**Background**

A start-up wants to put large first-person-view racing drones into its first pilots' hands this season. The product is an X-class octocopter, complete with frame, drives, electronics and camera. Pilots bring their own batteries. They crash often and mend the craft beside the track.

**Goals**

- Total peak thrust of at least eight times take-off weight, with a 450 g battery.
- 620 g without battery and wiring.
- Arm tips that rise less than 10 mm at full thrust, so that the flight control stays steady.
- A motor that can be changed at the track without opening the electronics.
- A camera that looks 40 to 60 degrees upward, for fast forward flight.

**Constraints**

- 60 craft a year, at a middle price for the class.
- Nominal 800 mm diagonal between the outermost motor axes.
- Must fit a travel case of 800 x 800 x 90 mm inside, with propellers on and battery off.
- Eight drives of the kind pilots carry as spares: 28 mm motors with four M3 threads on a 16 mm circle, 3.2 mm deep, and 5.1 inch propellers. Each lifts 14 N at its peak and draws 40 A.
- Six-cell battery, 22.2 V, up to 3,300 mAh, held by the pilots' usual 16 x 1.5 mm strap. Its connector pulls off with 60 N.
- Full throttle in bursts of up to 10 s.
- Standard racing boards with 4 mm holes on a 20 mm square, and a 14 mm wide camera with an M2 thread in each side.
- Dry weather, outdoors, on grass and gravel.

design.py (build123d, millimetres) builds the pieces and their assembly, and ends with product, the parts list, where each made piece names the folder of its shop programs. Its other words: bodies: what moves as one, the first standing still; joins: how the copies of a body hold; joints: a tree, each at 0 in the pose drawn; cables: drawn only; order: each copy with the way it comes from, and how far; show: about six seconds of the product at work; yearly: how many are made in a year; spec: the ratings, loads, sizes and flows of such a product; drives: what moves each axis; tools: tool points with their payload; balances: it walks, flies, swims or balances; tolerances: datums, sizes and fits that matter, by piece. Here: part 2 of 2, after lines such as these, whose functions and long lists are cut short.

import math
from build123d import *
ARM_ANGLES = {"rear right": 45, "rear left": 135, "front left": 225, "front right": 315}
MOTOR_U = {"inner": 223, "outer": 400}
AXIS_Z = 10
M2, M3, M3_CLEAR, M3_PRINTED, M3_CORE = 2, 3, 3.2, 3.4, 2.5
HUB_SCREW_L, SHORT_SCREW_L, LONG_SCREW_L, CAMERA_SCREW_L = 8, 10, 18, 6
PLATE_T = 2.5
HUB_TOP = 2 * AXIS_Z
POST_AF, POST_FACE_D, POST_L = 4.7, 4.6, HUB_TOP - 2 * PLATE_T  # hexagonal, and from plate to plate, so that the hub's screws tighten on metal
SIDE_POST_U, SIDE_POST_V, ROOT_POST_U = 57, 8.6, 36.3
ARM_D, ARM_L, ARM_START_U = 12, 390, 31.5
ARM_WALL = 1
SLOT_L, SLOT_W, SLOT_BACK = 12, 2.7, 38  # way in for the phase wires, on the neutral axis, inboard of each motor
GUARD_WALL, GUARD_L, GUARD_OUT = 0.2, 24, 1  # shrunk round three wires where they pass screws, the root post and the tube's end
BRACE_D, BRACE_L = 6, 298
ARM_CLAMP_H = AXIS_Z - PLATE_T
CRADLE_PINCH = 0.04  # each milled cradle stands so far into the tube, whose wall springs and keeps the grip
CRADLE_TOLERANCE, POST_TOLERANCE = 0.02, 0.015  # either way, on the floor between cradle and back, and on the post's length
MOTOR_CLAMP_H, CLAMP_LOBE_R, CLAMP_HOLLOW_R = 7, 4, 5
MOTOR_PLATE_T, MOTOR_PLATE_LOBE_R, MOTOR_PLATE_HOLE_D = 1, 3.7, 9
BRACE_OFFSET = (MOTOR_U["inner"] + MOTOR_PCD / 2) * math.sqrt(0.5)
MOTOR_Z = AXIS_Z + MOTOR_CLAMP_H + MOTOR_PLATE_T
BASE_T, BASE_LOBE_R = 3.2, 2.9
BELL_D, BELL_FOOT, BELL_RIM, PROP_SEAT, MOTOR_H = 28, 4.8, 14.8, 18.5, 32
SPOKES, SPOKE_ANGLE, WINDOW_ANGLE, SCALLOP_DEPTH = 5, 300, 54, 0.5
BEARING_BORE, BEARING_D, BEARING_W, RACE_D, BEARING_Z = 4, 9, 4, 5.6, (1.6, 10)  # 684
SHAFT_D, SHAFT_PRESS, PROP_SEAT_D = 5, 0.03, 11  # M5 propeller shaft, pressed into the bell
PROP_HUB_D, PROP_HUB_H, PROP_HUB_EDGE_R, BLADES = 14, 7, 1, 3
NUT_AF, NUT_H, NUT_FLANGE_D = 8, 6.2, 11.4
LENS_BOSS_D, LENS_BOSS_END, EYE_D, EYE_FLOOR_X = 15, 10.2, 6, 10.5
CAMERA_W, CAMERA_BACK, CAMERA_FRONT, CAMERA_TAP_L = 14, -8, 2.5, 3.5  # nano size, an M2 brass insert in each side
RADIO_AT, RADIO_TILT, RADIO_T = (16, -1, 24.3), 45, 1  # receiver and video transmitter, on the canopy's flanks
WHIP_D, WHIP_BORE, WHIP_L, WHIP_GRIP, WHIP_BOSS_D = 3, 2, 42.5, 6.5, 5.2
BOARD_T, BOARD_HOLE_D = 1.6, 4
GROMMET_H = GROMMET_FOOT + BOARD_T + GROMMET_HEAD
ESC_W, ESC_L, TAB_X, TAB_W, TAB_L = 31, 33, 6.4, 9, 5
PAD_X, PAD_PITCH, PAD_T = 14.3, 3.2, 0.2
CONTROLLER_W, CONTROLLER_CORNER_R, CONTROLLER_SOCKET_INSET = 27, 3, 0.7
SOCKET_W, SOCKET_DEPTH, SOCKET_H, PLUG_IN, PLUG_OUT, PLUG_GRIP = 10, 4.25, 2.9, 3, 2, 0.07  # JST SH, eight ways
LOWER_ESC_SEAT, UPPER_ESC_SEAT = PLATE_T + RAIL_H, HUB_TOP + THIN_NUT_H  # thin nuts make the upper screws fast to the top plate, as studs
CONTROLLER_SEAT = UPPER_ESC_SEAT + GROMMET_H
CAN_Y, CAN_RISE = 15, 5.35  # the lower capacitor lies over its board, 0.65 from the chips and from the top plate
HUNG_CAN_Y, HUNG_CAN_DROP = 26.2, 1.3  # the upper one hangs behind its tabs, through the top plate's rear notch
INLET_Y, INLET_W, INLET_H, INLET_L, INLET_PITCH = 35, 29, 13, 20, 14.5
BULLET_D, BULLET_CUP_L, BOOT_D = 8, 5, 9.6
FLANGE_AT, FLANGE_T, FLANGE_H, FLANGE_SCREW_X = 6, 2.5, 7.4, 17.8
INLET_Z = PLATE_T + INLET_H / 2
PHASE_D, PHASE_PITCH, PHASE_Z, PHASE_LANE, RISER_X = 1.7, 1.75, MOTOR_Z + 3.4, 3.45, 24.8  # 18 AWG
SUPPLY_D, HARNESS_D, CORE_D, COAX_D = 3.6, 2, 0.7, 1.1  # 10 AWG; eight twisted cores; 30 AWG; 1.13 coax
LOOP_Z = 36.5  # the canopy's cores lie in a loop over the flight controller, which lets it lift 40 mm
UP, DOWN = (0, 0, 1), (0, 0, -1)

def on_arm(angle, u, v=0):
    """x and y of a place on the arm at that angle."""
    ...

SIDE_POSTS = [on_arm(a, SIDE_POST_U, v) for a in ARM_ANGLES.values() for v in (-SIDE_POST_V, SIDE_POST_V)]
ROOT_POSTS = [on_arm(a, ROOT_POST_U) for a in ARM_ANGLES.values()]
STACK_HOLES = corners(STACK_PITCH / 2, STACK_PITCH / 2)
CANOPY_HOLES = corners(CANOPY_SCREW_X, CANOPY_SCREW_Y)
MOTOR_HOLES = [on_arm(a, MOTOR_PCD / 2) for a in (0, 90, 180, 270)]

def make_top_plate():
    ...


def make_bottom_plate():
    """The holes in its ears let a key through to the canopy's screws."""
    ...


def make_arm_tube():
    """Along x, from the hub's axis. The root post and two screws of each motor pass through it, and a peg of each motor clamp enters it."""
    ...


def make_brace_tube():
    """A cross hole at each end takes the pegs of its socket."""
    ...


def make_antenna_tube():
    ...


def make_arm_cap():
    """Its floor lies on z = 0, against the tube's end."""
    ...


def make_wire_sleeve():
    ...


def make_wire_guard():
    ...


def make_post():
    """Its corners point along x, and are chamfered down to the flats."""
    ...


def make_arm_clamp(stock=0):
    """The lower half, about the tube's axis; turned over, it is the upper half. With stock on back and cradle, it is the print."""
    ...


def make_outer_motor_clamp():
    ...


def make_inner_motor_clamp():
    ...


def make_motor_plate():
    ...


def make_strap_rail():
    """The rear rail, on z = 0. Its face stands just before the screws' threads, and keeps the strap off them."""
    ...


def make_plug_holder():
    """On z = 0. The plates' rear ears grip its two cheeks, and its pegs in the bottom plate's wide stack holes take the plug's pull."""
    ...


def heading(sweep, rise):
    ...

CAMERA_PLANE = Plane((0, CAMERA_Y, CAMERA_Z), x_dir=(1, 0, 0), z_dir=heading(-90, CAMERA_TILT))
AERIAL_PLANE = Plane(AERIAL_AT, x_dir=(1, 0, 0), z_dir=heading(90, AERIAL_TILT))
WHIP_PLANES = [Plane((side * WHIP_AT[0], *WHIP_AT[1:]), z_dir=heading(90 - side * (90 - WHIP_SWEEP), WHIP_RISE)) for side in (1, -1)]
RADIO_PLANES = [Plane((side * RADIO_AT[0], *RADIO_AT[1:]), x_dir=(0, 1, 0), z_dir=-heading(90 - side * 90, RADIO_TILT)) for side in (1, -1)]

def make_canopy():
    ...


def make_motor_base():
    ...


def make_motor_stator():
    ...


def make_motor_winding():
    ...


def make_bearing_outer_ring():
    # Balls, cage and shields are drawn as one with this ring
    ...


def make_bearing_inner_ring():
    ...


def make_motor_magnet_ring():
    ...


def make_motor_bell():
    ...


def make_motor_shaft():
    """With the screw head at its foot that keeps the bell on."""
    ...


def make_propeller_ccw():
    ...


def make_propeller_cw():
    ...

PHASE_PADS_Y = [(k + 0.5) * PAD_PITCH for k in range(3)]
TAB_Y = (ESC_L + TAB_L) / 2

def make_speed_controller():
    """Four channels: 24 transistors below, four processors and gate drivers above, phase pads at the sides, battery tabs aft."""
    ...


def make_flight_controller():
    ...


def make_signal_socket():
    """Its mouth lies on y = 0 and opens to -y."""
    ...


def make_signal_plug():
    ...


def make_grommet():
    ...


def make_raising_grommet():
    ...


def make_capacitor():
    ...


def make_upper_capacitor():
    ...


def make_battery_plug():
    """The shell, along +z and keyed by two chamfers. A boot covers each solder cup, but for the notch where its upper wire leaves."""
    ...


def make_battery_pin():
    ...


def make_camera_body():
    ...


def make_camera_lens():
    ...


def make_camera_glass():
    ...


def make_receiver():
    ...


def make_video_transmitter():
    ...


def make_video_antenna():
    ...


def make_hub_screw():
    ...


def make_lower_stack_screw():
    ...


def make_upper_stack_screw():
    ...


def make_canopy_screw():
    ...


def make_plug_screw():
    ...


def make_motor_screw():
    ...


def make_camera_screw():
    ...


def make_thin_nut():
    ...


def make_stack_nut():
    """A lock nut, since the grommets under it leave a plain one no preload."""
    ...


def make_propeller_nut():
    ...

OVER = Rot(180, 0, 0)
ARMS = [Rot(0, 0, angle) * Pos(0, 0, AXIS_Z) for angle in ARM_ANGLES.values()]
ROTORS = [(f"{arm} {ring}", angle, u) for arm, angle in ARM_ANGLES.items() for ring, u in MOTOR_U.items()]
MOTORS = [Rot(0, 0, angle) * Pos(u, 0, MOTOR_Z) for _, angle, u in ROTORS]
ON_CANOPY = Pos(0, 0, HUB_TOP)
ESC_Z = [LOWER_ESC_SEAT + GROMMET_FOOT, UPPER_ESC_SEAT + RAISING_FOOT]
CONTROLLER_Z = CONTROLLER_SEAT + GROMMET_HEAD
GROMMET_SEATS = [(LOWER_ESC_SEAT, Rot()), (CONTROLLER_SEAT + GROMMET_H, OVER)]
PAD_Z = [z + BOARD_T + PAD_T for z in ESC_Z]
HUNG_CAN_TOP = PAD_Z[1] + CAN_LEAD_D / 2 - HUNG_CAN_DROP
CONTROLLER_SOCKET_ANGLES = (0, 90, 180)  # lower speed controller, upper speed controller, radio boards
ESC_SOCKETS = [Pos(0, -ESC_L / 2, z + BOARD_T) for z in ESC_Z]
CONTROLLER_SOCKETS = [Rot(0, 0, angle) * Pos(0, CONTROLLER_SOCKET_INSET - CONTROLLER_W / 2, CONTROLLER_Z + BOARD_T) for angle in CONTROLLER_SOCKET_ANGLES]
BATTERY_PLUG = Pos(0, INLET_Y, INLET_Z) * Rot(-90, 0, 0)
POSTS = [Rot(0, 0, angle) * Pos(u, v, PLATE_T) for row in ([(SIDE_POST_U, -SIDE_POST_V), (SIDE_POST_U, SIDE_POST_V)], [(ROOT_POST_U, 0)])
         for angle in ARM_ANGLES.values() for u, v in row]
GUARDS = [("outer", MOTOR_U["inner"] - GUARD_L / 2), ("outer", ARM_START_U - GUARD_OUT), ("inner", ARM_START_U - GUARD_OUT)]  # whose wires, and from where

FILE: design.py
def spin(angle):
    """1 where an arm's two rotors turn anticlockwise from above, -1 where clockwise. Its wires lie on that side of it, too."""
    return 1 if angle % 180 > 90 else -1


def lane(ring):
    """How far to its slots' side a motor's wires run down the arm."""
    return PHASE_LANE if ring == "inner" else -PHASE_LANE


def in_slot(angle, u):
    """Where a motor's wires pass the arm's wall, at 45 degrees to it."""
    way = angle + 45 * spin(angle)
    return Plane((*on_arm(angle, u - SLOT_BACK, spin(angle) * (ARM_D - ARM_WALL) / 2), AXIS_Z), x_dir=heading(way + 90, 0), z_dir=heading(way, 0))


def on_rotor(angle, u, z, turn=0):
    """A place on a rotor's axis; the left rotors stand as mirror images of the right ones."""
    x, y = on_arm(angle, u)
    return Pos(x, y, MOTOR_Z + z) * Rot(0, 0, turn if x > 0 else 180 - turn)


if __name__ == "__main__":
    arm_tube, arm_clamp, arm_cap, brace, post = make_arm_tube(), make_arm_clamp(), make_arm_cap(), make_brace_tube(), make_post()
    inner_clamp, outer_clamp, motor_plate = make_inner_motor_clamp(), make_outer_motor_clamp(), make_motor_plate()
    base, stator, winding = make_motor_base(), make_motor_stator(), make_motor_winding()
    outer_ring, inner_ring = make_bearing_outer_ring(), make_bearing_inner_ring()
    magnet_ring, bell, shaft = make_motor_magnet_ring(), make_motor_bell(), make_motor_shaft()
    ccw, cw, propeller_nut = make_propeller_ccw(), make_propeller_cw(), make_propeller_nut()
    esc, socket, plug, grommet = make_speed_controller(), make_signal_socket(), make_signal_plug(), make_grommet()
    hub_screw, lower_stack_screw = make_hub_screw(), make_lower_stack_screw()
    upper_stack_screw, canopy_screw = make_upper_stack_screw(), make_canopy_screw()
    motor_screw, camera_screw = make_motor_screw(), make_camera_screw()
    thin_nut, stack_nut, antenna_tube, battery_pin = make_thin_nut(), make_stack_nut(), make_antenna_tube(), make_battery_pin()
    sleeve, guard, rail, plug_screw = make_wire_sleeve(), make_wire_guard(), make_strap_rail(), make_plug_screw()
    raising_grommet = make_raising_grommet()
    camera = ON_CANOPY * CAMERA_PLANE.location
    assembly = Compound(children=[
        Pos(0, 0, 0) * make_bottom_plate(),  # Bottom plate-1
        Pos(0, 0, HUB_TOP - PLATE_T) * make_top_plate(),  # Top plate-1
        *[arm * side * arm_clamp for side in (Rot(), OVER) for arm in ARMS],  # Arm clamp
        *[place * post for place in POSTS],  # Post
        *[Pos(x, y, z) * side * hub_screw for z, side in ((0, OVER), (HUB_TOP, Rot())) for x, y in SIDE_POSTS + ROOT_POSTS],  # Hub screw
        *[arm * (OVER if spin(angle) > 0 else Rot()) * arm_tube for arm, angle in zip(ARMS, ARM_ANGLES.values())],  # Arm tube
        *[arm * Pos(ARM_START_U + ARM_L, 0) * Rot(0, 90, 0) * arm_cap for arm in ARMS],  # Arm cap
        *[in_slot(angle, u).location * sleeve for _, angle, u in ROTORS],  # Wire sleeve
        *[arm * Pos(u, spin(angle) * lane(ring)) * Rot(0, 90, 0) * guard for ring, u in GUARDS for arm, angle in zip(ARMS, ARM_ANGLES.values())],  # Wire guard
        *[Rot(0, 0, angle + 45) * Pos(BRACE_OFFSET, BRACE_L / 2, AXIS_Z) * Rot(90, 0, 0) * brace for angle in ARM_ANGLES.values()],  # Brace tube
        *[arm * Pos(MOTOR_U["inner"], 0) * side * inner_clamp for side in (Rot(), OVER) for arm in ARMS],  # Inner motor clamp
        *[arm * Pos(MOTOR_U["outer"], 0) * side * outer_clamp for side in (Rot(), OVER) for arm in ARMS],  # Outer motor clamp
        *[motor * Pos(0, 0, -MOTOR_PLATE_T) * motor_plate for motor in MOTORS],  # Motor plate
        *[motor * Pos(x, y, AXIS_Z - MOTOR_CLAMP_H - MOTOR_Z) * OVER * motor_screw for motor in MOTORS for x, y in MOTOR_HOLES],  # Motor screw
        *[motor * base for motor in MOTORS],  # Motor base
        *[motor * stator for motor in MOTORS],  # Motor stator
        *[motor * winding for motor in MOTORS],  # Motor winding
        *[motor * Pos(0, 0, z) * outer_ring for z in BEARING_Z for motor in MOTORS],  # Motor bearing outer ring
        *[motor * Pos(0, 0, z) * inner_ring for z in BEARING_Z for motor in MOTORS],  # Motor bearing inner ring
        *[motor * shaft for motor in MOTORS],  # Motor shaft
        *[on_rotor(angle, u, 0) * magnet_ring for _, angle, u in ROTORS],  # Motor magnet ring
        *[on_rotor(angle, u, 0, SPOKE_ANGLE) * bell for _, angle, u in ROTORS],  # Motor bell
        *[on_rotor(angle, u, PROP_SEAT) * ccw for _, angle, u in ROTORS if spin(angle) > 0],  # Propeller CCW
        *[on_rotor(angle, u, PROP_SEAT) * cw for _, angle, u in ROTORS if spin(angle) < 0],  # Propeller CW
        *[on_rotor(angle, u, PROP_SEAT + PROP_HUB_H) * propeller_nut for _, angle, u in ROTORS],  # Propeller nut
        *[Pos(0, 0, z) * esc for z in ESC_Z],  # Speed controller
        *[place * socket for place in ESC_SOCKETS],  # Speed controller socket
        Pos(0, 0, CONTROLLER_Z) * make_flight_controller(),  # Flight controller-1
        *[place * socket for place in CONTROLLER_SOCKETS],  # Signal socket
        *[place * plug for place in ESC_SOCKETS + CONTROLLER_SOCKETS],  # Signal plug
        *[Pos(x, y, z) * side * grommet for z, side in GROMMET_SEATS for x, y in STACK_HOLES],  # Grommet
        *[Pos(x, y, UPPER_ESC_SEAT) * raising_grommet for x, y in STACK_HOLES],  # Raising grommet
        *[Pos(0, 0, PLATE_T) * Rot(0, 0, angle) * rail for angle in (0, 180)],  # Strap rail
        *[Pos(x, y, 0) * OVER * lower_stack_screw for x, y in STACK_HOLES],  # Lower stack screw
        *[Pos(x, y, HUB_TOP - PLATE_T) * OVER * upper_stack_screw for x, y in STACK_HOLES],  # Upper stack screw
        *[Pos(x, y, HUB_TOP) * thin_nut for x, y in STACK_HOLES],  # Thin nut
        *[Pos(x, y, z + GROMMET_H) * stack_nut for z in (LOWER_ESC_SEAT, CONTROLLER_SEAT) for x, y in STACK_HOLES],  # Stack nut
        Pos(0, CAN_Y, PAD_Z[0] + CAN_RISE) * Rot(-90, 0, 180) * make_capacitor(),  # Capacitor-1
        Pos(0, HUNG_CAN_Y, HUNG_CAN_TOP) * make_upper_capacitor(),  # Upper capacitor-1
        Pos(0, 0, PLATE_T) * make_plug_holder(),  # Plug holder-1
        BATTERY_PLUG * make_battery_plug(),  # Battery plug-1
        *[BATTERY_PLUG * Pos(side * INLET_PITCH / 2, 0) * battery_pin for side in (1, -1)],  # Battery plug pin
        *[BATTERY_PLUG * Pos(side * FLANGE_SCREW_X, 0, FLANGE_AT + FLANGE_T) * plug_screw for side in (1, -1)],  # Plug screw
        ON_CANOPY * make_canopy(),  # Canopy-1
        *[Pos(x, y, HUB_TOP - PLATE_T) * OVER * canopy_screw for x, y in CANOPY_HOLES],  # Canopy screw
        camera * make_camera_body(),  # Camera body-1
        camera * make_camera_lens(),  # Camera lens-1
        camera * make_camera_glass(),  # Camera glass-1
        *[camera * Pos(side * EYE_FLOOR_X, 0) * Rot(0, side * 90, 0) * camera_screw for side in (1, -1)],  # Camera screw
        ON_CANOPY * RADIO_PLANES[0].location * make_video_transmitter(),  # Video transmitter-1
        ON_CANOPY * RADIO_PLANES[1].location * make_receiver(),  # Receiver-1
        ON_CANOPY * AERIAL_PLANE.location * make_video_antenna(),  # Video antenna-1
        *[ON_CANOPY * way.location * antenna_tube for way in WHIP_PLANES],  # Antenna tube
    ])


# ---------------------------------------------------------------- wiring

def cable(d, finish, *way):
    """A cable on the frame that runs straight from corner to corner, and bends round each at a little over three diameters."""
    points = [Vector(p) for p in way]
    legs = [(b - a).normalized() for a, b in zip(points, points[1:])]
    through = [(points[0], legs[0])]
    for corner, before, after in zip(points[1:], legs, legs[1:]):
        tangent = max(3.1 * d * math.tan(math.radians(before.get_angle(after)) / 2), 1)
        through += [(corner - before * tangent, before), (corner + after * tangent, after)]
    through.append((points[-1], legs[-1]))
    return {"d": d, "finish": finish, "through": [["frame", [round(c, 2) for c in at], [round(c, 3) for c in to]] for at, to in through]}


def phase_wire(angle, ring, k):
    """Wire k (-1, 0, 1) of a motor: out along y, back in through the arm's slot, down the arm beside its screws, and onto its pad.
    The motor's own short lead is spliced to it under heat-shrink before the slot, so a motor comes off with the hub closed; drawn as one"""
    u, shift, z = MOTOR_U[ring], k * PHASE_PITCH * math.sqrt(0.5), AXIS_Z + k * PHASE_PITCH
    entry, turn = 1.5 + k * PHASE_PITCH, (SLOT_BACK + (ARM_D - ARM_WALL) / 2) / 2
    in_arm = [(u - 5.3 + shift, 5.3 + shift, PHASE_Z), (u - 14.5 + shift, 14.5 + shift, PHASE_Z), (u - turn, turn + 2 * shift, 18),
              (u - 32 - shift, 2 * turn - 32 + shift, AXIS_Z), (u - 2 * turn - 2 * shift + entry, entry, AXIS_Z),
              (u - 55, entry, AXIS_Z), (u - 70, entry, z), (u - 95, lane(ring), z), (ARM_START_U - (2.7 if ring == "outer" else 4), lane(ring), z)]
    sx, sy = (math.copysign(1, c) for c in on_arm(angle, 1))
    if ring == "outer":
        pad_y = PHASE_PADS_Y[1 - k]
        in_hub = [(PAD_X + 3.6 + 1.5 * k, pad_y + 4, z + 0.3), (PAD_X, pad_y, PAD_Z[0] + PHASE_D / 2)]
    else:
        pad_z, riser_y = PAD_Z[1] + PHASE_D / 2, 3.2 + 2 * k
        in_hub = [(RISER_X, riser_y, z), (RISER_X, riser_y, pad_z + 0.3), (PAD_X, PHASE_PADS_Y[1 + k], pad_z)]
    return cable(PHASE_D, "black rubber", *[(*on_arm(angle, a, spin(angle) * v), h) for a, v, h in in_arm], *[(sx * x, sy * y, h) for x, y, h in in_hub])


def supply_wires(side, finish):
    """One pole, from the battery plug to the tab of each speed controller."""
    lower, upper = (z + SUPPLY_D / 2 for z in PAD_Z)
    x, cup = side * INLET_PITCH / 2, INLET_Y - BULLET_CUP_L
    return [cable(SUPPLY_D, finish, (x, cup, lower), (x, TAB_Y - 1.5, lower)),
            cable(SUPPLY_D, finish, (x, cup + 1.2, INLET_Z + BULLET_D / 2), (side * TAB_X, TAB_Y + 7, upper + 1.2), (side * TAB_X, TAB_Y - 2, upper + 0.3))]


def signal_wires():
    lower, upper, top = (z + BOARD_T + SOCKET_H / 2 for z in (*ESC_Z, CONTROLLER_Z))
    esc_plug, plug = ESC_L / 2 + PLUG_OUT, CONTROLLER_W / 2 - CONTROLLER_SOCKET_INSET + PLUG_OUT
    transmitter, receiver, camera, aerial = (ON_CANOPY * way.location for way in (*RADIO_PLANES, CAMERA_PLANE, AERIAL_PLANE))
    pad = RADIO_T + CORE_D / 2

    def at(place, x, y, z):
        return (place * Pos(x, y, z)).position

    # Harnesses from the speed controllers: the lower one up through the top plate's forward notch, the upper one inboard of the canopy's
    # front boss, which comes down past it; each eight cores drawn as one
    wires = [cable(HARNESS_D, "black rubber", (0, -esc_plug, lower), (0, -29, lower), (0, -29, top), (0, -plug, top)),
             cable(HARNESS_D, "black rubber", (0, -esc_plug, upper), (0, -26.5, upper), (8, -24, 35.5), (10.5, -15, 35.5), (23, -11, 33),
                   (21, 0, top), (plug, 0, top))]
    # Eight cores from the flight controller's rear plug, by way of their loop: supply, ground, video and control to the transmitter,
    # two serial lines and ground to the receiver, and the camera's video
    def loop(side, k):
        x, wide, front, low = side * (3.5 - k), side * (8 + 0.8 * k), -2.5 - 0.8 * k, LOOP_Z - 0.9
        return [(x, plug, top), (x, plug + 2.6, top), (x, plug + 2.6, low), (x, front, low), (wide, front, LOOP_Z), (wide, 11.5 - 0.8 * k, LOOP_Z)]

    def to_pad(side, board, k):
        return [(side * (17.4 - 0.8 * k), 11.5 - 0.8 * k, LOOP_Z + 1), at(board, 6, side * (4.4 - k), pad)]

    def camera_lead(k):
        return [at(camera, 1 - k, 3.5, CAMERA_BACK - 2.5), at(camera, 1 - k, 3.5, CAMERA_BACK - 5.2 - 0.8 * k)]

    for side, board, colours in ((1, transmitter, ("red", "black", "yellow", "white")), (-1, receiver, ("white", "green", "black"))):
        wires += [cable(CORE_D, f"{colour} rubber", *loop(side, k), *to_pad(side, board, k)) for k, colour in enumerate(colours)]
    wires.append(cable(CORE_D, "yellow rubber", *loop(-1, 3), (-15, 9.1, LOOP_Z), (-15, -10, LOOP_Z), *camera_lead(2)[::-1]))
    # The transmitter's pads pass supply and ground on to the camera, and supply to the receiver
    for k, colour in enumerate(("red", "black")):
        wires.append(cable(CORE_D, f"{colour} rubber", *camera_lead(k), (11 + k, -10, 38 - 0.7 * k), at(transmitter, -6.6, 1 + k, pad)))
    wires.append(cable(CORE_D, "red rubber", at(transmitter, -6.6, -2, pad), (8, -7, 44), (-8, -7, 44), at(receiver, -6.3, 2, pad)))
    # Coax to the video antenna, and the receiver's two aerials, which end inside their tubes
    wires.append(cable(COAX_D, "black rubber", at(transmitter, 5.5, 0, RADIO_T + 1.3), (7, 4, 43), at(aerial, 0, -1, -6), at(aerial, 0, 0, 0)))
    for side, whip in zip((1, -1), WHIP_PLANES):
        tube = ON_CANOPY * whip.location
        wires.append(cable(COAX_D, "grey rubber", at(receiver, 5, side * 0.6, RADIO_T + 1.3), (-7, 3 - 2 * side, 39), at(tube, 0, 0, -6), at(tube, 0, 0, WHIP_L - 2)))
    return wires

# ---------------------------------------------------------------- product

STIFF_CARBON = "aluminium 7075-T6"
CARBON = "phenolic laminate"
NYLON = "PA12"
STIFF_LOOK, CARBON_LOOK, NYLON_LOOK = "#38383a anodised aluminium", "#38383a plastic", "#343434 plastic"
MOTOR = "2207 brushless outrunner motor 1950 kV 22.2 V 40 A"
ESC = "four-channel brushless speed controller 20 x 20, 25.2 V 45 A"
CAMERA = "nano FPV camera 14 mm 5 V 0.6 W"
INLET = "two-pole anti-spark battery plug with 8 mm bullets, panel mount, 25.2 V 300 A"
CAN = "polymer capacitor 470 uF 35 V, 8 x 16"


def copies(piece, first, last=None):
    return [f"{piece}-{k}" for k in range(first, (last or first) + 1)]


def thread(male, d, pitch, start, end):
    return {"male": male, "d": d, "pitch": pitch, "from": list(start), "to": list(end)}


def put(names, way, travel):
    return {"put": names, "from": list(way), "travel": travel}


def rotor_copies(n):
    """What turns with rotor n (1 to 8)."""
    angle = ROTORS[n - 1][1]
    alike = sum(spin(a) == spin(angle) for _, a, _ in ROTORS[:n])
    return [f"Motor bell-{n}", f"Motor magnet ring-{n}", f"Motor shaft-{n}", f"Motor bearing inner ring-{n}", f"Motor bearing inner ring-{n + 8}",
            f"Propeller {'CCW' if spin(angle) > 0 else 'CW'}-{alike}", f"Propeller nut-{n}"]


def motor_copies(n):
    return [f"Motor base-{n}", f"Motor stator-{n}", f"Motor winding-{n}", f"Motor bearing outer ring-{n}", f"Motor bearing outer ring-{n + 8}", *rotor_copies(n)[:5]]


def mount_motor(n):
    """The steps that stack clamp, plate and motor n on their pegs and pilots, and screw them up from below."""
    arm, clamp = (n + 1) // 2, "Inner motor clamp" if n % 2 else "Outer motor clamp"
    return [*([] if n % 2 else [put([f"{clamp}-{arm}"], DOWN, 10)]), put([f"{clamp}-{arm + 4}"], UP, 10), put([f"Motor plate-{n}"], UP, 10),
            put(motor_copies(n), UP, 10), put(copies("Motor screw", 4 * n - 3, 4 * n), DOWN, 20)]


def turned(turns):
    """Every rotor at so many turns from its start, each its own way; turns(x, y) goes by the rotor's place."""
    return {name: round(360 * spin(angle) * turns(*on_arm(angle, u / MOTOR_U["outer"]))) for name, angle, u in ROTORS}


product = {
    "name": "X-class racing octocopter",
    "yearly": 60,
    "pieces": {
        "Bottom plate": {"folder": "bottom_plate", "material": STIFF_CARBON, "finish": STIFF_LOOK},
        "Top plate": {"folder": "top_plate", "material": STIFF_CARBON, "finish": STIFF_LOOK},
        "Arm tube": {"folder": "arm_tube", "material": STIFF_CARBON, "finish": STIFF_LOOK},
        "Brace tube": {"folder": "brace_tube", "material": STIFF_CARBON, "finish": "#4a4a4c anodised aluminium"},
        "Motor plate": {"folder": "motor_plate", "material": CARBON, "finish": CARBON_LOOK},
        "Arm clamp": {"folder": "arm_clamp", "material": NYLON, "finish": NYLON_LOOK},
        "Inner motor clamp": {"folder": "inner_motor_clamp", "material": NYLON, "finish": NYLON_LOOK},
        "Outer motor clamp": {"folder": "outer_motor_clamp", "material": NYLON, "finish": NYLON_LOOK},
        "Arm cap": {"folder": "arm_cap", "material": "acetal (POM)", "finish": NYLON_LOOK},
        "Canopy": {"folder": "canopy", "material": NYLON, "finish": NYLON_LOOK},
        "Strap rail": {"folder": "strap_rail", "material": NYLON, "finish": NYLON_LOOK},
        "Plug holder": {"folder": "plug_holder", "material": NYLON, "finish": NYLON_LOOK},
        "Post": {"folder": "post", "material": "aluminium 6061-T6", "finish": "#b01c22 anodised aluminium"},
        "Antenna tube": {"folder": "antenna_tube", "material": "HDPE", "finish": "#f2584a plastic"},
        "Flight controller": {"folder": "flight_controller", "material": "FR4", "finish": "#b8282a plastic"},
        "Motor base": {"bought": MOTOR, "material": "aluminium 7075-T6", "finish": "#2c2c2e paint", "grams": 2.6,
                       "threads": [thread(False, M3, 0.5, (x, y, 0), (x, y, BASE_T)) for x, y in MOTOR_HOLES]},
        "Motor stator": {"bought": MOTOR, "material": "electrical steel M270-35A", "finish": "steel", "grams": 8},
        "Motor winding": {"bought": MOTOR, "material": "copper", "finish": "copper", "grams": 5.4},
        "Motor bearing outer ring": {"bought": MOTOR, "material": "bearing steel 100Cr6", "finish": "steel", "grams": 0.7},
        "Motor bearing inner ring": {"bought": MOTOR, "material": "bearing steel 100Cr6", "finish": "steel", "grams": 0.3},
        "Motor shaft": {"bought": MOTOR, "material": "titanium grade 2", "finish": "steel", "grams": 2.2,
                        "threads": [thread(True, SHAFT_D, 0.8, (0, 0, MOTOR_H), (0, 0, PROP_SEAT + 4))]},
        "Motor magnet ring": {"bought": MOTOR, "material": "mild steel S235", "finish": "#2c2c2e paint", "inside": "nickel", "grams": 9.6},  # with its magnets as one
        "Motor bell": {"bought": MOTOR, "material": "aluminium 7075-T6", "finish": "#2c2c2e paint", "grams": 2.2},
        "Propeller CCW": {"bought": "5.1 inch three-blade propeller, anticlockwise", "material": "PC", "finish": "#ff35f8 plastic", "grams": 4},
        "Propeller CW": {"bought": "5.1 inch three-blade propeller, clockwise", "material": "PC", "finish": "#ff35f8 plastic", "grams": 4},
        # Right-handed on all eight shafts: tightened to 1.5 N m against the rotor's 0.2, and locked by its nylon ring
        "Propeller nut": {"bought": "M5 flanged nylon-insert lock nut, low form", "material": "mild steel S235", "finish": "blackened steel", "grams": 1.6,
                          "threads": [thread(False, SHAFT_D, 0.8, (0, 0, 0), (0, 0, NUT_H))]},
        "Speed controller": {"bought": ESC, "material": "FR4", "finish": "#26282c plastic", "grams": 11},
        "Speed controller socket": {"bought": ESC, "material": "PA6", "finish": "white plastic", "grams": 0.2},
        "Signal socket": {"bought": "JST SH socket SM08B-SRSS-TB, 8 ways", "material": "PA6", "finish": "white plastic", "grams": 0.2},
        "Signal plug": {"bought": "JST SH plug SHR-08V-S, 8 ways", "material": "PA6", "finish": "white plastic", "grams": 0.1},
        "Grommet": {"bought": "M3 damping grommet for a 4 mm hole", "material": "silicone", "finish": "#3f7fd0 rubber", "grams": 0.1},
        "Raising grommet": {"bought": "M3 damping grommet for a 4 mm hole, flanges 1.7 and 1.2", "material": "silicone", "finish": "#3f7fd0 rubber", "grams": 0.1},
        "Wire sleeve": {"bought": "silicone sleeving 3.5 x 0.6, cut to length", "material": "silicone", "finish": "black rubber", "grams": 0.1},
        "Wire guard": {"bought": "PTFE heat-shrink sleeving, 0.2 wall, cut to length", "material": "PTFE", "finish": "black plastic", "grams": 0.1},
        "Capacitor": {"bought": CAN, "finish": "#1c2440 plastic", "grams": 1.5},
        "Upper capacitor": {"bought": f"{CAN}, leads bent close", "finish": "#1c2440 plastic", "grams": 1.5},
        "Battery plug": {"bought": INLET, "material": "PA6", "finish": "#303030 plastic", "grams": 4},
        "Battery plug pin": {"bought": INLET, "material": "brass C360", "finish": "brass", "grams": 7},
        "Camera body": {"bought": CAMERA, "material": "ABS", "finish": "#e2622a plastic", "grams": 2.4,
                        "threads": [thread(False, M2, 0.4, (side * CAMERA_W / 2, 0, 0), (side * (CAMERA_W / 2 - CAMERA_TAP_L), 0, 0)) for side in (1, -1)]},
        "Camera lens": {"bought": CAMERA, "material": "ABS", "finish": "#202020 plastic", "grams": 1.6},
        "Camera glass": {"bought": CAMERA, "material": "glass", "finish": "clear", "grams": 0.2},
        "Video transmitter": {"bought": "5.8 GHz nano video transmitter 5 V 1.2 W", "material": "FR4", "finish": "#26282c plastic", "grams": 1.5},
        "Receiver": {"bought": "2.4 GHz nano diversity radio receiver 5 V 0.3 W", "material": "FR4", "finish": "#26282c plastic", "grams": 1},
        "Video antenna": {"bought": "5.8 GHz stubby video antenna with U.FL lead", "material": "ABS", "finish": "#444444 plastic", "grams": 2.5},
        "Hub screw": {"bought": "ISO10642 M3x8", "finish": "zinc steel"},
        "Lower stack screw": {"bought": "ISO10642 M3x14", "material": "aluminium 7075-T6", "finish": "aluminium"},
        "Upper stack screw": {"bought": "ISO7380 M3x18", "material": "aluminium 7075-T6", "finish": "aluminium"},
        "Motor screw": {"bought": "ISO4762 M3x18", "material": "aluminium 7075-T6", "finish": "aluminium"},
        "Canopy screw": {"bought": "button head socket screw M3 x 10, which forms its thread in the canopy", "material": "aluminium 7075-T6",
                         "finish": "aluminium", "grams": 0.3, "threads": [thread(True, M3, -0.5, (0, 0, 0), (0, 0, -SHORT_SCREW_L))]},
        "Plug screw": {"bought": "button head socket screw M3 x 10, which forms its thread in the plug holder", "material": "aluminium 7075-T6",
                       "finish": "aluminium", "grams": 0.3, "threads": [thread(True, M3, -0.5, (0, 0, 0), (0, 0, -SHORT_SCREW_L))]},
        "Camera screw": {"bought": "ISO4762 M2x6"},
        "Thin nut": {"bought": "ISO4035 M3"},
        "Stack nut": {"bought": "ISO10511 M3"},
    },
    "bodies": {"frame": ["Bottom plate-1"], **{f"{name} rotor": rotor_copies(n) for n, (name, _, _) in enumerate(ROTORS, 1)}},
    # Hub screws, at 0.6 N m, draw each plate onto each post with 1000 N (115 MPa on its end). Three posts grip a plate with 750 N, against the
    # 440 N of shear that full thrust asks. Motor screws take 0.15 N m.
    "joins": [
        # Epoxy beds each brace end in its lower socket (200 N), over the peg; the upper halves stay dry, so that an arm comes out
        *[[f"Brace tube-{n}", f"Inner motor clamp-{m}", "glue"] for n in range(1, 5) for m in (n, n % 4 + 1)],
        *[[f"Arm cap-{n}", f"Arm tube-{n}", "press"] for n in range(1, 5)],
        *[[name, "Canopy-1", "press"] for name in ("Antenna tube-1", "Antenna tube-2", "Video antenna-1")],
        *[[name, "Canopy-1", "glue"] for name in ("Receiver-1", "Video transmitter-1")],  # double-sided foam tape
        *[[name, "Flight controller-1", "solder"] for name in copies("Signal socket", 1, 3)],
        *[[*pair, "press"] for pair in zip(copies("Signal plug", 1, 5), copies("Speed controller socket", 1, 2) + copies("Signal socket", 1, 3))],
        # Each can also lies in a bead of silicone, on its board or on the plug holder
        ["Capacitor-1", "Speed controller-1", "solder"], ["Upper capacitor-1", "Speed controller-2", "solder"],
        *[[f"Motor shaft-{n}", f"Motor bell-{n}", "press"] for n in range(1, 9)],
    ],
    # The plates seat on the posts, so these two sizes decide how hard the clamps pinch an arm
    "tolerances": {
        "Post": {"datums": [[(M3 + POST_FACE_D) / 4, 0, 0]], "features": [{"at": [(M3 + POST_FACE_D) / 4, 0, POST_L], "place": POST_TOLERANCE}]},
        "Arm clamp": {"datums": [[SIDE_POST_U, 0, CRADLE_PINCH - ARM_D / 2]], "features": [{"at": [SIDE_POST_U, 0, -ARM_CLAMP_H], "place": CRADLE_TOLERANCE}]}},
    "joints": [{"name": name, "type": "hinge", "on": "frame", "moves": f"{name} rotor", "at": [*on_arm(angle, u), MOTOR_Z], "axis": list(UP)}
               for name, angle, u in ROTORS],
    # Direct drive: 4.9 mN m an ampere, 20 A continuous, 40 A peak, 30,000 rpm under load.
    "drives": [{"joint": name, "by": [f"Motor stator-{n}", f"Motor magnet ring-{n}"], "rated": 0.1, "peak": 0.2, "speed": 180000, "brake": False}
               for n, (name, _, _) in enumerate(ROTORS, 1)],
    # The pilot's battery lies along y on its non-slip pad under the hub. Its strap runs along x over the bottom plate, between the strap rails
    "tools": [{"on": "Bottom plate-1", "at": [0, 0, 0], "payload_kg": 0.45}],
    "balances": True,
    # Rails
    #   22.2 V (25.2 V full): the pilot's six-cell pack, through the 300 A plug and a 10 AWG pair to each speed controller; 470 uF on each one's tabs.
    #       Hover draws about 12 A, and the drives' rated torque 160 A. Full throttle draws 40 A a motor on a 45 A channel, 160 A a pair and 320 A
    #       in the plug, and empties the pack in 37 s. Ten seconds of it warm the plug by 60 K, the pairs by 40 K and the 18 AWG phase wires by 55 K.
    #       As on all racing craft the motor rail has no fuse, which would drop it from the sky.
    #   5 V, 1 A: the flight controller's 55 V step-down converter, behind a suppressor, fed by the lower harness; 0.6 A to the radio boards and the logic.
    #   3.3 V, 0.6 A: its linear regulator, fed by 5 V or USB through a diode each; to the processor, the gyro and the on-screen display.
    # Loads and inputs
    #   Outer motors: the lower speed controller, three phase wires each inside the arm; outputs M1 to M4 by the lower harness (J1).
    #   Inner motors: the upper speed controller, likewise; outputs M5 to M8 by the upper harness (J2).
    #   Rotor position comes from back EMF, and braking is electrical: there are no encoders or brakes.
    #   Receiver, transmitter and camera: supply, ground, serial and video cores from J3. Antennas: coax.
    #   Set-up: USB at J4, whose data pair passes an ESD array on its way to the processor.
    #   Warnings: the display writes pack voltage, link and arming state into the video; a lost craft beeps with its motors.
    #   Stop: the radio's arming switch and its failsafe cut all eight outputs; pulling the battery plug isolates.
    "cables": [*[phase_wire(angle, ring, k) for angle in ARM_ANGLES.values() for ring in MOTOR_U for k in (-1, 0, 1)],
               *supply_wires(1, "red rubber"), *supply_wires(-1, "black rubber"), *signal_wires()],
    "order": [
        {"put": ["Bottom plate-1"]},
        put(copies("Lower stack screw", 1, 4), DOWN, 14),
        put(copies("Strap rail", 1, 2), UP, 14),
        put(["Plug holder-1"], UP, 14),
        {"group": "lower speed controller", "steps": [
            {"put": ["Speed controller-1", "Speed controller socket-1"]}, put(copies("Grommet", 1, 4), DOWN, 6),
            put(["Capacitor-1"], UP, 10), put(["Signal plug-1"], (0, -1, 0), 5)]},
        put(["@lower speed controller"], UP, 14),
        put(copies("Stack nut", 1, 4), UP, 12),
        # The plug comes with its four wires in its cups; the lower pair is soldered to its tabs now
        put(["Battery plug-1", *copies("Battery plug pin", 1, 2)], (0, 1, 0), 20),
        put(copies("Plug screw", 1, 2), (0, 1, 0), 24),
        put(copies("Arm clamp", 1, 4), UP, 10),
        put(copies("Post", 1, 8), UP, 10),
        put(copies("Hub screw", 1, 8), DOWN, 10),
        {"group": "rotor frame", "steps": [
            {"put": copies("Inner motor clamp", 1, 4)}, put(copies("Brace tube", 1, 4), UP, 10), put(copies("Arm tube", 1, 4), UP, 15),
            *[step for n in range(1, 9) for step in mount_motor(n)],
            # With all screws in, the phase wires are drawn in from the root with their guards, brought out of the slots, sleeved and spliced
            *[put([f"Wire guard-{4 * row + n}"], heading(angle + 180, 0), u + GUARD_L + GUARD_OUT - ARM_START_U)
              for row, (_, u) in enumerate(GUARDS) for n, angle in enumerate(ARM_ANGLES.values(), 1)],
            *[put([f"Wire sleeve-{n}"], in_slot(angle, u).z_dir, 10) for n, (_, angle, u) in enumerate(ROTORS, 1)],
            *[put([f"Arm cap-{n}"], heading(angle, 0), 12) for n, angle in enumerate(ARM_ANGLES.values(), 1)]]},
        put(["@rotor frame"], UP, 20),
        put(copies("Post", 9, 12), UP, 15),
        put(copies("Hub screw", 9, 12), DOWN, 10),
        # The outer motors' wires are soldered to the lower speed controller while the hub is open
        put(copies("Arm clamp", 5, 8), UP, 10),
        put(copies("Canopy screw", 1, 2), UP, 5),  # into the holder's wells, where they wait for the canopy
        {"group": "top deck", "steps": [
            {"put": ["Top plate-1"]}, put(copies("Upper stack screw", 1, 4), DOWN, 20), put(copies("Thin nut", 1, 4), UP, 18)]},
        put(["@top deck"], UP, 14),
        put(copies("Hub screw", 13, 24), UP, 10),
        {"group": "upper speed controller", "steps": [
            {"put": ["Speed controller-2", "Speed controller socket-2"]}, put(copies("Raising grommet", 1, 4), DOWN, 6),
            put(["Upper capacitor-1"], UP, 20), put(["Signal plug-2"], (0, -1, 0), 5)]},
        put(["@upper speed controller"], UP, 30),
        # The inner motors' wires and the plug's upper pair are soldered to it before the flight controller covers it
        {"group": "flight controller", "steps": [
            {"put": ["Flight controller-1"]}, put(copies("Signal socket", 1, 3), UP, 5), put(copies("Grommet", 5, 8), DOWN, 6)]},
        put(["@flight controller"], UP, 12),
        put(copies("Stack nut", 5, 8), UP, 6),
        # The last of these plugs ends the canopy's loom, and goes in with the canopy held 40 mm up
        *[put([f"Signal plug-{n}"], heading(angle - 90, 0), 5) for n, angle in enumerate(CONTROLLER_SOCKET_ANGLES, 3)],
        {"group": "canopy", "steps": [
            {"put": ["Canopy-1"]},
            {"put": ["Camera body-1", "Camera lens-1", "Camera glass-1"], "path": [list(CAMERA_PLANE.z_dir * -16), [0, 0, -40]]},
            put(["Camera screw-1"], (1, 0, 0), 20), put(["Camera screw-2"], (-1, 0, 0), 20),
            *[{"put": [name], "path": [list(way.z_dir * 4), [0, 0, -35]]} for name, way in zip(("Video transmitter-1", "Receiver-1"), RADIO_PLANES)],
            put(["Video antenna-1"], AERIAL_PLANE.z_dir, 30)]},
        put(["@canopy"], UP, 25),
        *[{"put": [f"Canopy screw-{n}"], "path": [[0, 0, -11], [-x / 2, y, 0]]} for n, (x, y) in enumerate(CANOPY_HOLES[2:], 3)],
        *[put([f"Antenna tube-{n}"], way.z_dir, 10) for n, way in enumerate(WHIP_PLANES, 1)],
        put(copies("Propeller CCW", 1, 4) + copies("Propeller CW", 1, 4), UP, 16),
        put(copies("Propeller nut", 1, 8), UP, 10),
    ],
    "show": [{"move": turned(lambda x, y: 1), "seconds": 1.2},
             {"move": turned(lambda x, y: 4), "seconds": 1.2, "steady": True},
             {"move": turned(lambda x, y: 8 + 2 * y), "seconds": 1.2, "steady": True},
             {"move": turned(lambda x, y: 12 + 2 * y - 2 * x), "seconds": 1.2, "steady": True},
             {"move": turned(lambda x, y: 15), "seconds": 1.2}],
    # Each rotor lifts 14 N at full throttle, and the battery's plug pulls off with 60 N.
    "spec": {"grams": 620, "volts": 22.2,
             "loads": [*[{"on": f"Motor base-{n}", "newtons": 14, "way": list(UP)} for n in range(1, 9)],
                       {"on": "Battery plug-1", "newtons": 60, "way": [0, 1, 0]}]},
}
